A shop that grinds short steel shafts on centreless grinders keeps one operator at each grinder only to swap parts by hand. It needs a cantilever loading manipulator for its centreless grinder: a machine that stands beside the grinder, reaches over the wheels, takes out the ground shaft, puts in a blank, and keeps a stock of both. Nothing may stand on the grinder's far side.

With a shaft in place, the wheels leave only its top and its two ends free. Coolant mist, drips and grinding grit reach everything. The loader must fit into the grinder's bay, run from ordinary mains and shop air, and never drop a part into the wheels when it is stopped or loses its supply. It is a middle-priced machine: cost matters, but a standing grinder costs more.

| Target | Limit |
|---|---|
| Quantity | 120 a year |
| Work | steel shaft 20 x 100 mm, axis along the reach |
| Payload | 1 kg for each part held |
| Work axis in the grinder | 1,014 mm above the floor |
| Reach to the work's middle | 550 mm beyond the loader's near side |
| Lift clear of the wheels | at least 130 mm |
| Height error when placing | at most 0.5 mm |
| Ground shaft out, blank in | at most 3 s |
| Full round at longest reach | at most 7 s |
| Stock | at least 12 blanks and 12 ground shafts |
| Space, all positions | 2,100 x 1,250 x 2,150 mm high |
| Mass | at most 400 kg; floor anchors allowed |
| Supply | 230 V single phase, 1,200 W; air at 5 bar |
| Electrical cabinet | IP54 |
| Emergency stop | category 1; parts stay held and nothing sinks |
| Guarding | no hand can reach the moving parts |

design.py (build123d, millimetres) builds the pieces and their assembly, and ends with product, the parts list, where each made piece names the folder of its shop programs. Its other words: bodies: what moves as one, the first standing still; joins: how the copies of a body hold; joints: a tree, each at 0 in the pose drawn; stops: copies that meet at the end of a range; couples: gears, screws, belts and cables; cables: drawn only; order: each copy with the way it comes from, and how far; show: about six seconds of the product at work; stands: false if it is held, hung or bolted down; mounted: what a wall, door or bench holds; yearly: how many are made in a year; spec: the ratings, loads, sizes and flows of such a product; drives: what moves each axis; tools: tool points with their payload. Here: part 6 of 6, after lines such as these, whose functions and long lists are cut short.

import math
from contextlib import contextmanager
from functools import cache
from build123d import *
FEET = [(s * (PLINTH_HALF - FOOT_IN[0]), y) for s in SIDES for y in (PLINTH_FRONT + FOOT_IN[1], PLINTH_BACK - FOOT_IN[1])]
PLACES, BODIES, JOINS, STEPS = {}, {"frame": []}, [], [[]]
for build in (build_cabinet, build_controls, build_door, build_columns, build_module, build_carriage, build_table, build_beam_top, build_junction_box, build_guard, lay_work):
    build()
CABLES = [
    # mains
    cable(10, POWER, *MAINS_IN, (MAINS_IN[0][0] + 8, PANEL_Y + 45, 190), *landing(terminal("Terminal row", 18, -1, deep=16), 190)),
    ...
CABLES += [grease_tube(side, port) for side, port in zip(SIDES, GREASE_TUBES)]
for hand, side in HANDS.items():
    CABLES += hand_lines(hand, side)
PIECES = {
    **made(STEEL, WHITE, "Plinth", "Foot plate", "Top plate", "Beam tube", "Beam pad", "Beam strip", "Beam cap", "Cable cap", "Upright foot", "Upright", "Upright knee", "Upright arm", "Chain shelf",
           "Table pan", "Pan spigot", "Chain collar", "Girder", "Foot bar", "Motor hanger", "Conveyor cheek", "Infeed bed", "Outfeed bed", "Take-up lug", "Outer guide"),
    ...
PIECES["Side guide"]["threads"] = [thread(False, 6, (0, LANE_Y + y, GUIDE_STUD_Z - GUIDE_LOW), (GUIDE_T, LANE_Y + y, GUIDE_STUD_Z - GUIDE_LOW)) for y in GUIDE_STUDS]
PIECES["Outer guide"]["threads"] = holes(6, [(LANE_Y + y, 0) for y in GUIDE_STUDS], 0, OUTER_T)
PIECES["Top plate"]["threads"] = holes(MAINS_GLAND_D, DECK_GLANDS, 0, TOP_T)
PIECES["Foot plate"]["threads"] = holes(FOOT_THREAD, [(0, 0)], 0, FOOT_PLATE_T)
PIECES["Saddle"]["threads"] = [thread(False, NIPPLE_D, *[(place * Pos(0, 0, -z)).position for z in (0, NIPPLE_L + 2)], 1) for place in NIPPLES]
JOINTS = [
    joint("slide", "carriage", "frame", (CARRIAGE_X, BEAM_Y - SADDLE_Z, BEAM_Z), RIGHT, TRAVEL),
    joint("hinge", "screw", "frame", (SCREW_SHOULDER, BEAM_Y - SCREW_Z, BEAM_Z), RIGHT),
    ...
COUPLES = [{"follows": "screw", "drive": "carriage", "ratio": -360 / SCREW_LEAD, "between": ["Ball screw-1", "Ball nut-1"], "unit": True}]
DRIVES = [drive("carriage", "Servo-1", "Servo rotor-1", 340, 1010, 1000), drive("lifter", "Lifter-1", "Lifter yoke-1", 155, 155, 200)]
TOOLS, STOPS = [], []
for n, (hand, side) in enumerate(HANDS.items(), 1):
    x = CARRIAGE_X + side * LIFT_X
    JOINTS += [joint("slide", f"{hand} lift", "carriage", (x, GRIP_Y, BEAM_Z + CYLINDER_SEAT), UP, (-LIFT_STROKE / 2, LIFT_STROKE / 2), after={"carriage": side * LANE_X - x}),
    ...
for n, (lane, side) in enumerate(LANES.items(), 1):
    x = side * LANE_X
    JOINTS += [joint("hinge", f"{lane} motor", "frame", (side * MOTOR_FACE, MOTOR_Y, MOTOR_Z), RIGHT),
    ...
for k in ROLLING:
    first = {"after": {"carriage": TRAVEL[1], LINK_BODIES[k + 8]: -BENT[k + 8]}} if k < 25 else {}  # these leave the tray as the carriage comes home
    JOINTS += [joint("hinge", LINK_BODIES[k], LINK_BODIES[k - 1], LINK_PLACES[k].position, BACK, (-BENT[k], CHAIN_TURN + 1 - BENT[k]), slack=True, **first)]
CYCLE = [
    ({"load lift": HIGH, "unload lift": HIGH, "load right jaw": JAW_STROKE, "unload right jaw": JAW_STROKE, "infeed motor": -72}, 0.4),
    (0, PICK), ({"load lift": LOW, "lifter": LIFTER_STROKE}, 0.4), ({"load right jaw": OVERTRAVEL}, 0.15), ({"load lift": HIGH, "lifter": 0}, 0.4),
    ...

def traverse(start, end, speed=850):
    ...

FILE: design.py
product = {
    "name": "Cantilever twin-gripper loader for a centreless grinder",
    "yearly": 120,
    "pieces": PIECES,
    "bodies": BODIES,
    "joins": JOINS,
    "joints": JOINTS,
    "stops": STOPS,
    "couples": COUPLES,
    "drives": DRIVES,
    "tools": TOOLS,
    # 230 V, 10 A: mains gland, terminal row, isolator, breaker, filter; from there the contactor and the 24 V supply.
    #   Earth: from the terminal row to the rail and to a stud each on plinth, cladding and door; motors, supply and the junction box's stud by the cores of their cables.
    #   Contactor (12 A): servo drive (15 A peak) and two motor relays (4 A), whose DC brakes stop a conveyor within 4 mm.
    #   Servo: drive, black 4 x 1.5 mm2; its encoder: drive, grey; both through the left column and the beam tube.
    #   Infeed motor (0.7 A) and outfeed motor (0.5 A): one motor relay each, black 3 x 0.75 mm2.
    # 24 V, 5 A, from the rail supply, which limits its current: PLC, safety relay, fan, pilot lamp, and by the terminal row the pendant.
    #   PLC outputs, 9 of 16: drive (pulse, direction, enable), three lamp tiers, dump valve, and to the grinder cycle start and loader clear.
    #   PLC inputs, 10 of 24: home, blank, station and outfeed sensors, pressure switch, drive ready and in position, stop circuit, two from the grinder.
    #   Output module, 13 of 16 outputs: nine coils of the valve terminal, two of the lifter valve, two motor relays. Its inputs take the four reed switches
    #   and two jaw sensors, by the valve terminal's cable in the energy chain. The two limit sensors go to the drive's own overtravel inputs.
    # Stop, category 1: the stop button, the grinder's stop circuit and the light curtain that the guard's open front still lacks (both by the junction box) open both channels of the safety relay.
    #   At once it cuts the output module's 24 V by two contacts and calls the drive's quick stop: the rod locks hold the lifts, the lifter stands on its check valves, the jaws keep their state,
    #   the conveyors brake, and the carriage stops in 25 mm. After 0.5 s it opens both safe-torque-off channels and the contactor, whose mirror contact lies in the reset loop.
    #   Without mains the drive's dynamic brake shorts the servo, and the grippers' check valves keep the work.
    # Air, 5 bar, all outside the cabinet: air unit, then lifter valve and valve terminal; tube 8, branches 6 to the lifts and 4 to rod locks, grippers and lifter.
    "cables": CABLES,
    "stands": False,  # it is bolted down: loose, at full reach and with the door open, it would tip at 6 degrees
    "mounted": [f"Foot-{n + 1}" for n in range(len(FEET))],
    "order": STEPS[0],
    "show": [step for a, b in CYCLE for step in ([{"move": a, "seconds": b}] if isinstance(a, dict) else traverse(a, b))],
    "spec": {"grams": 348000, "volts": 230, "watts": 1200},
}
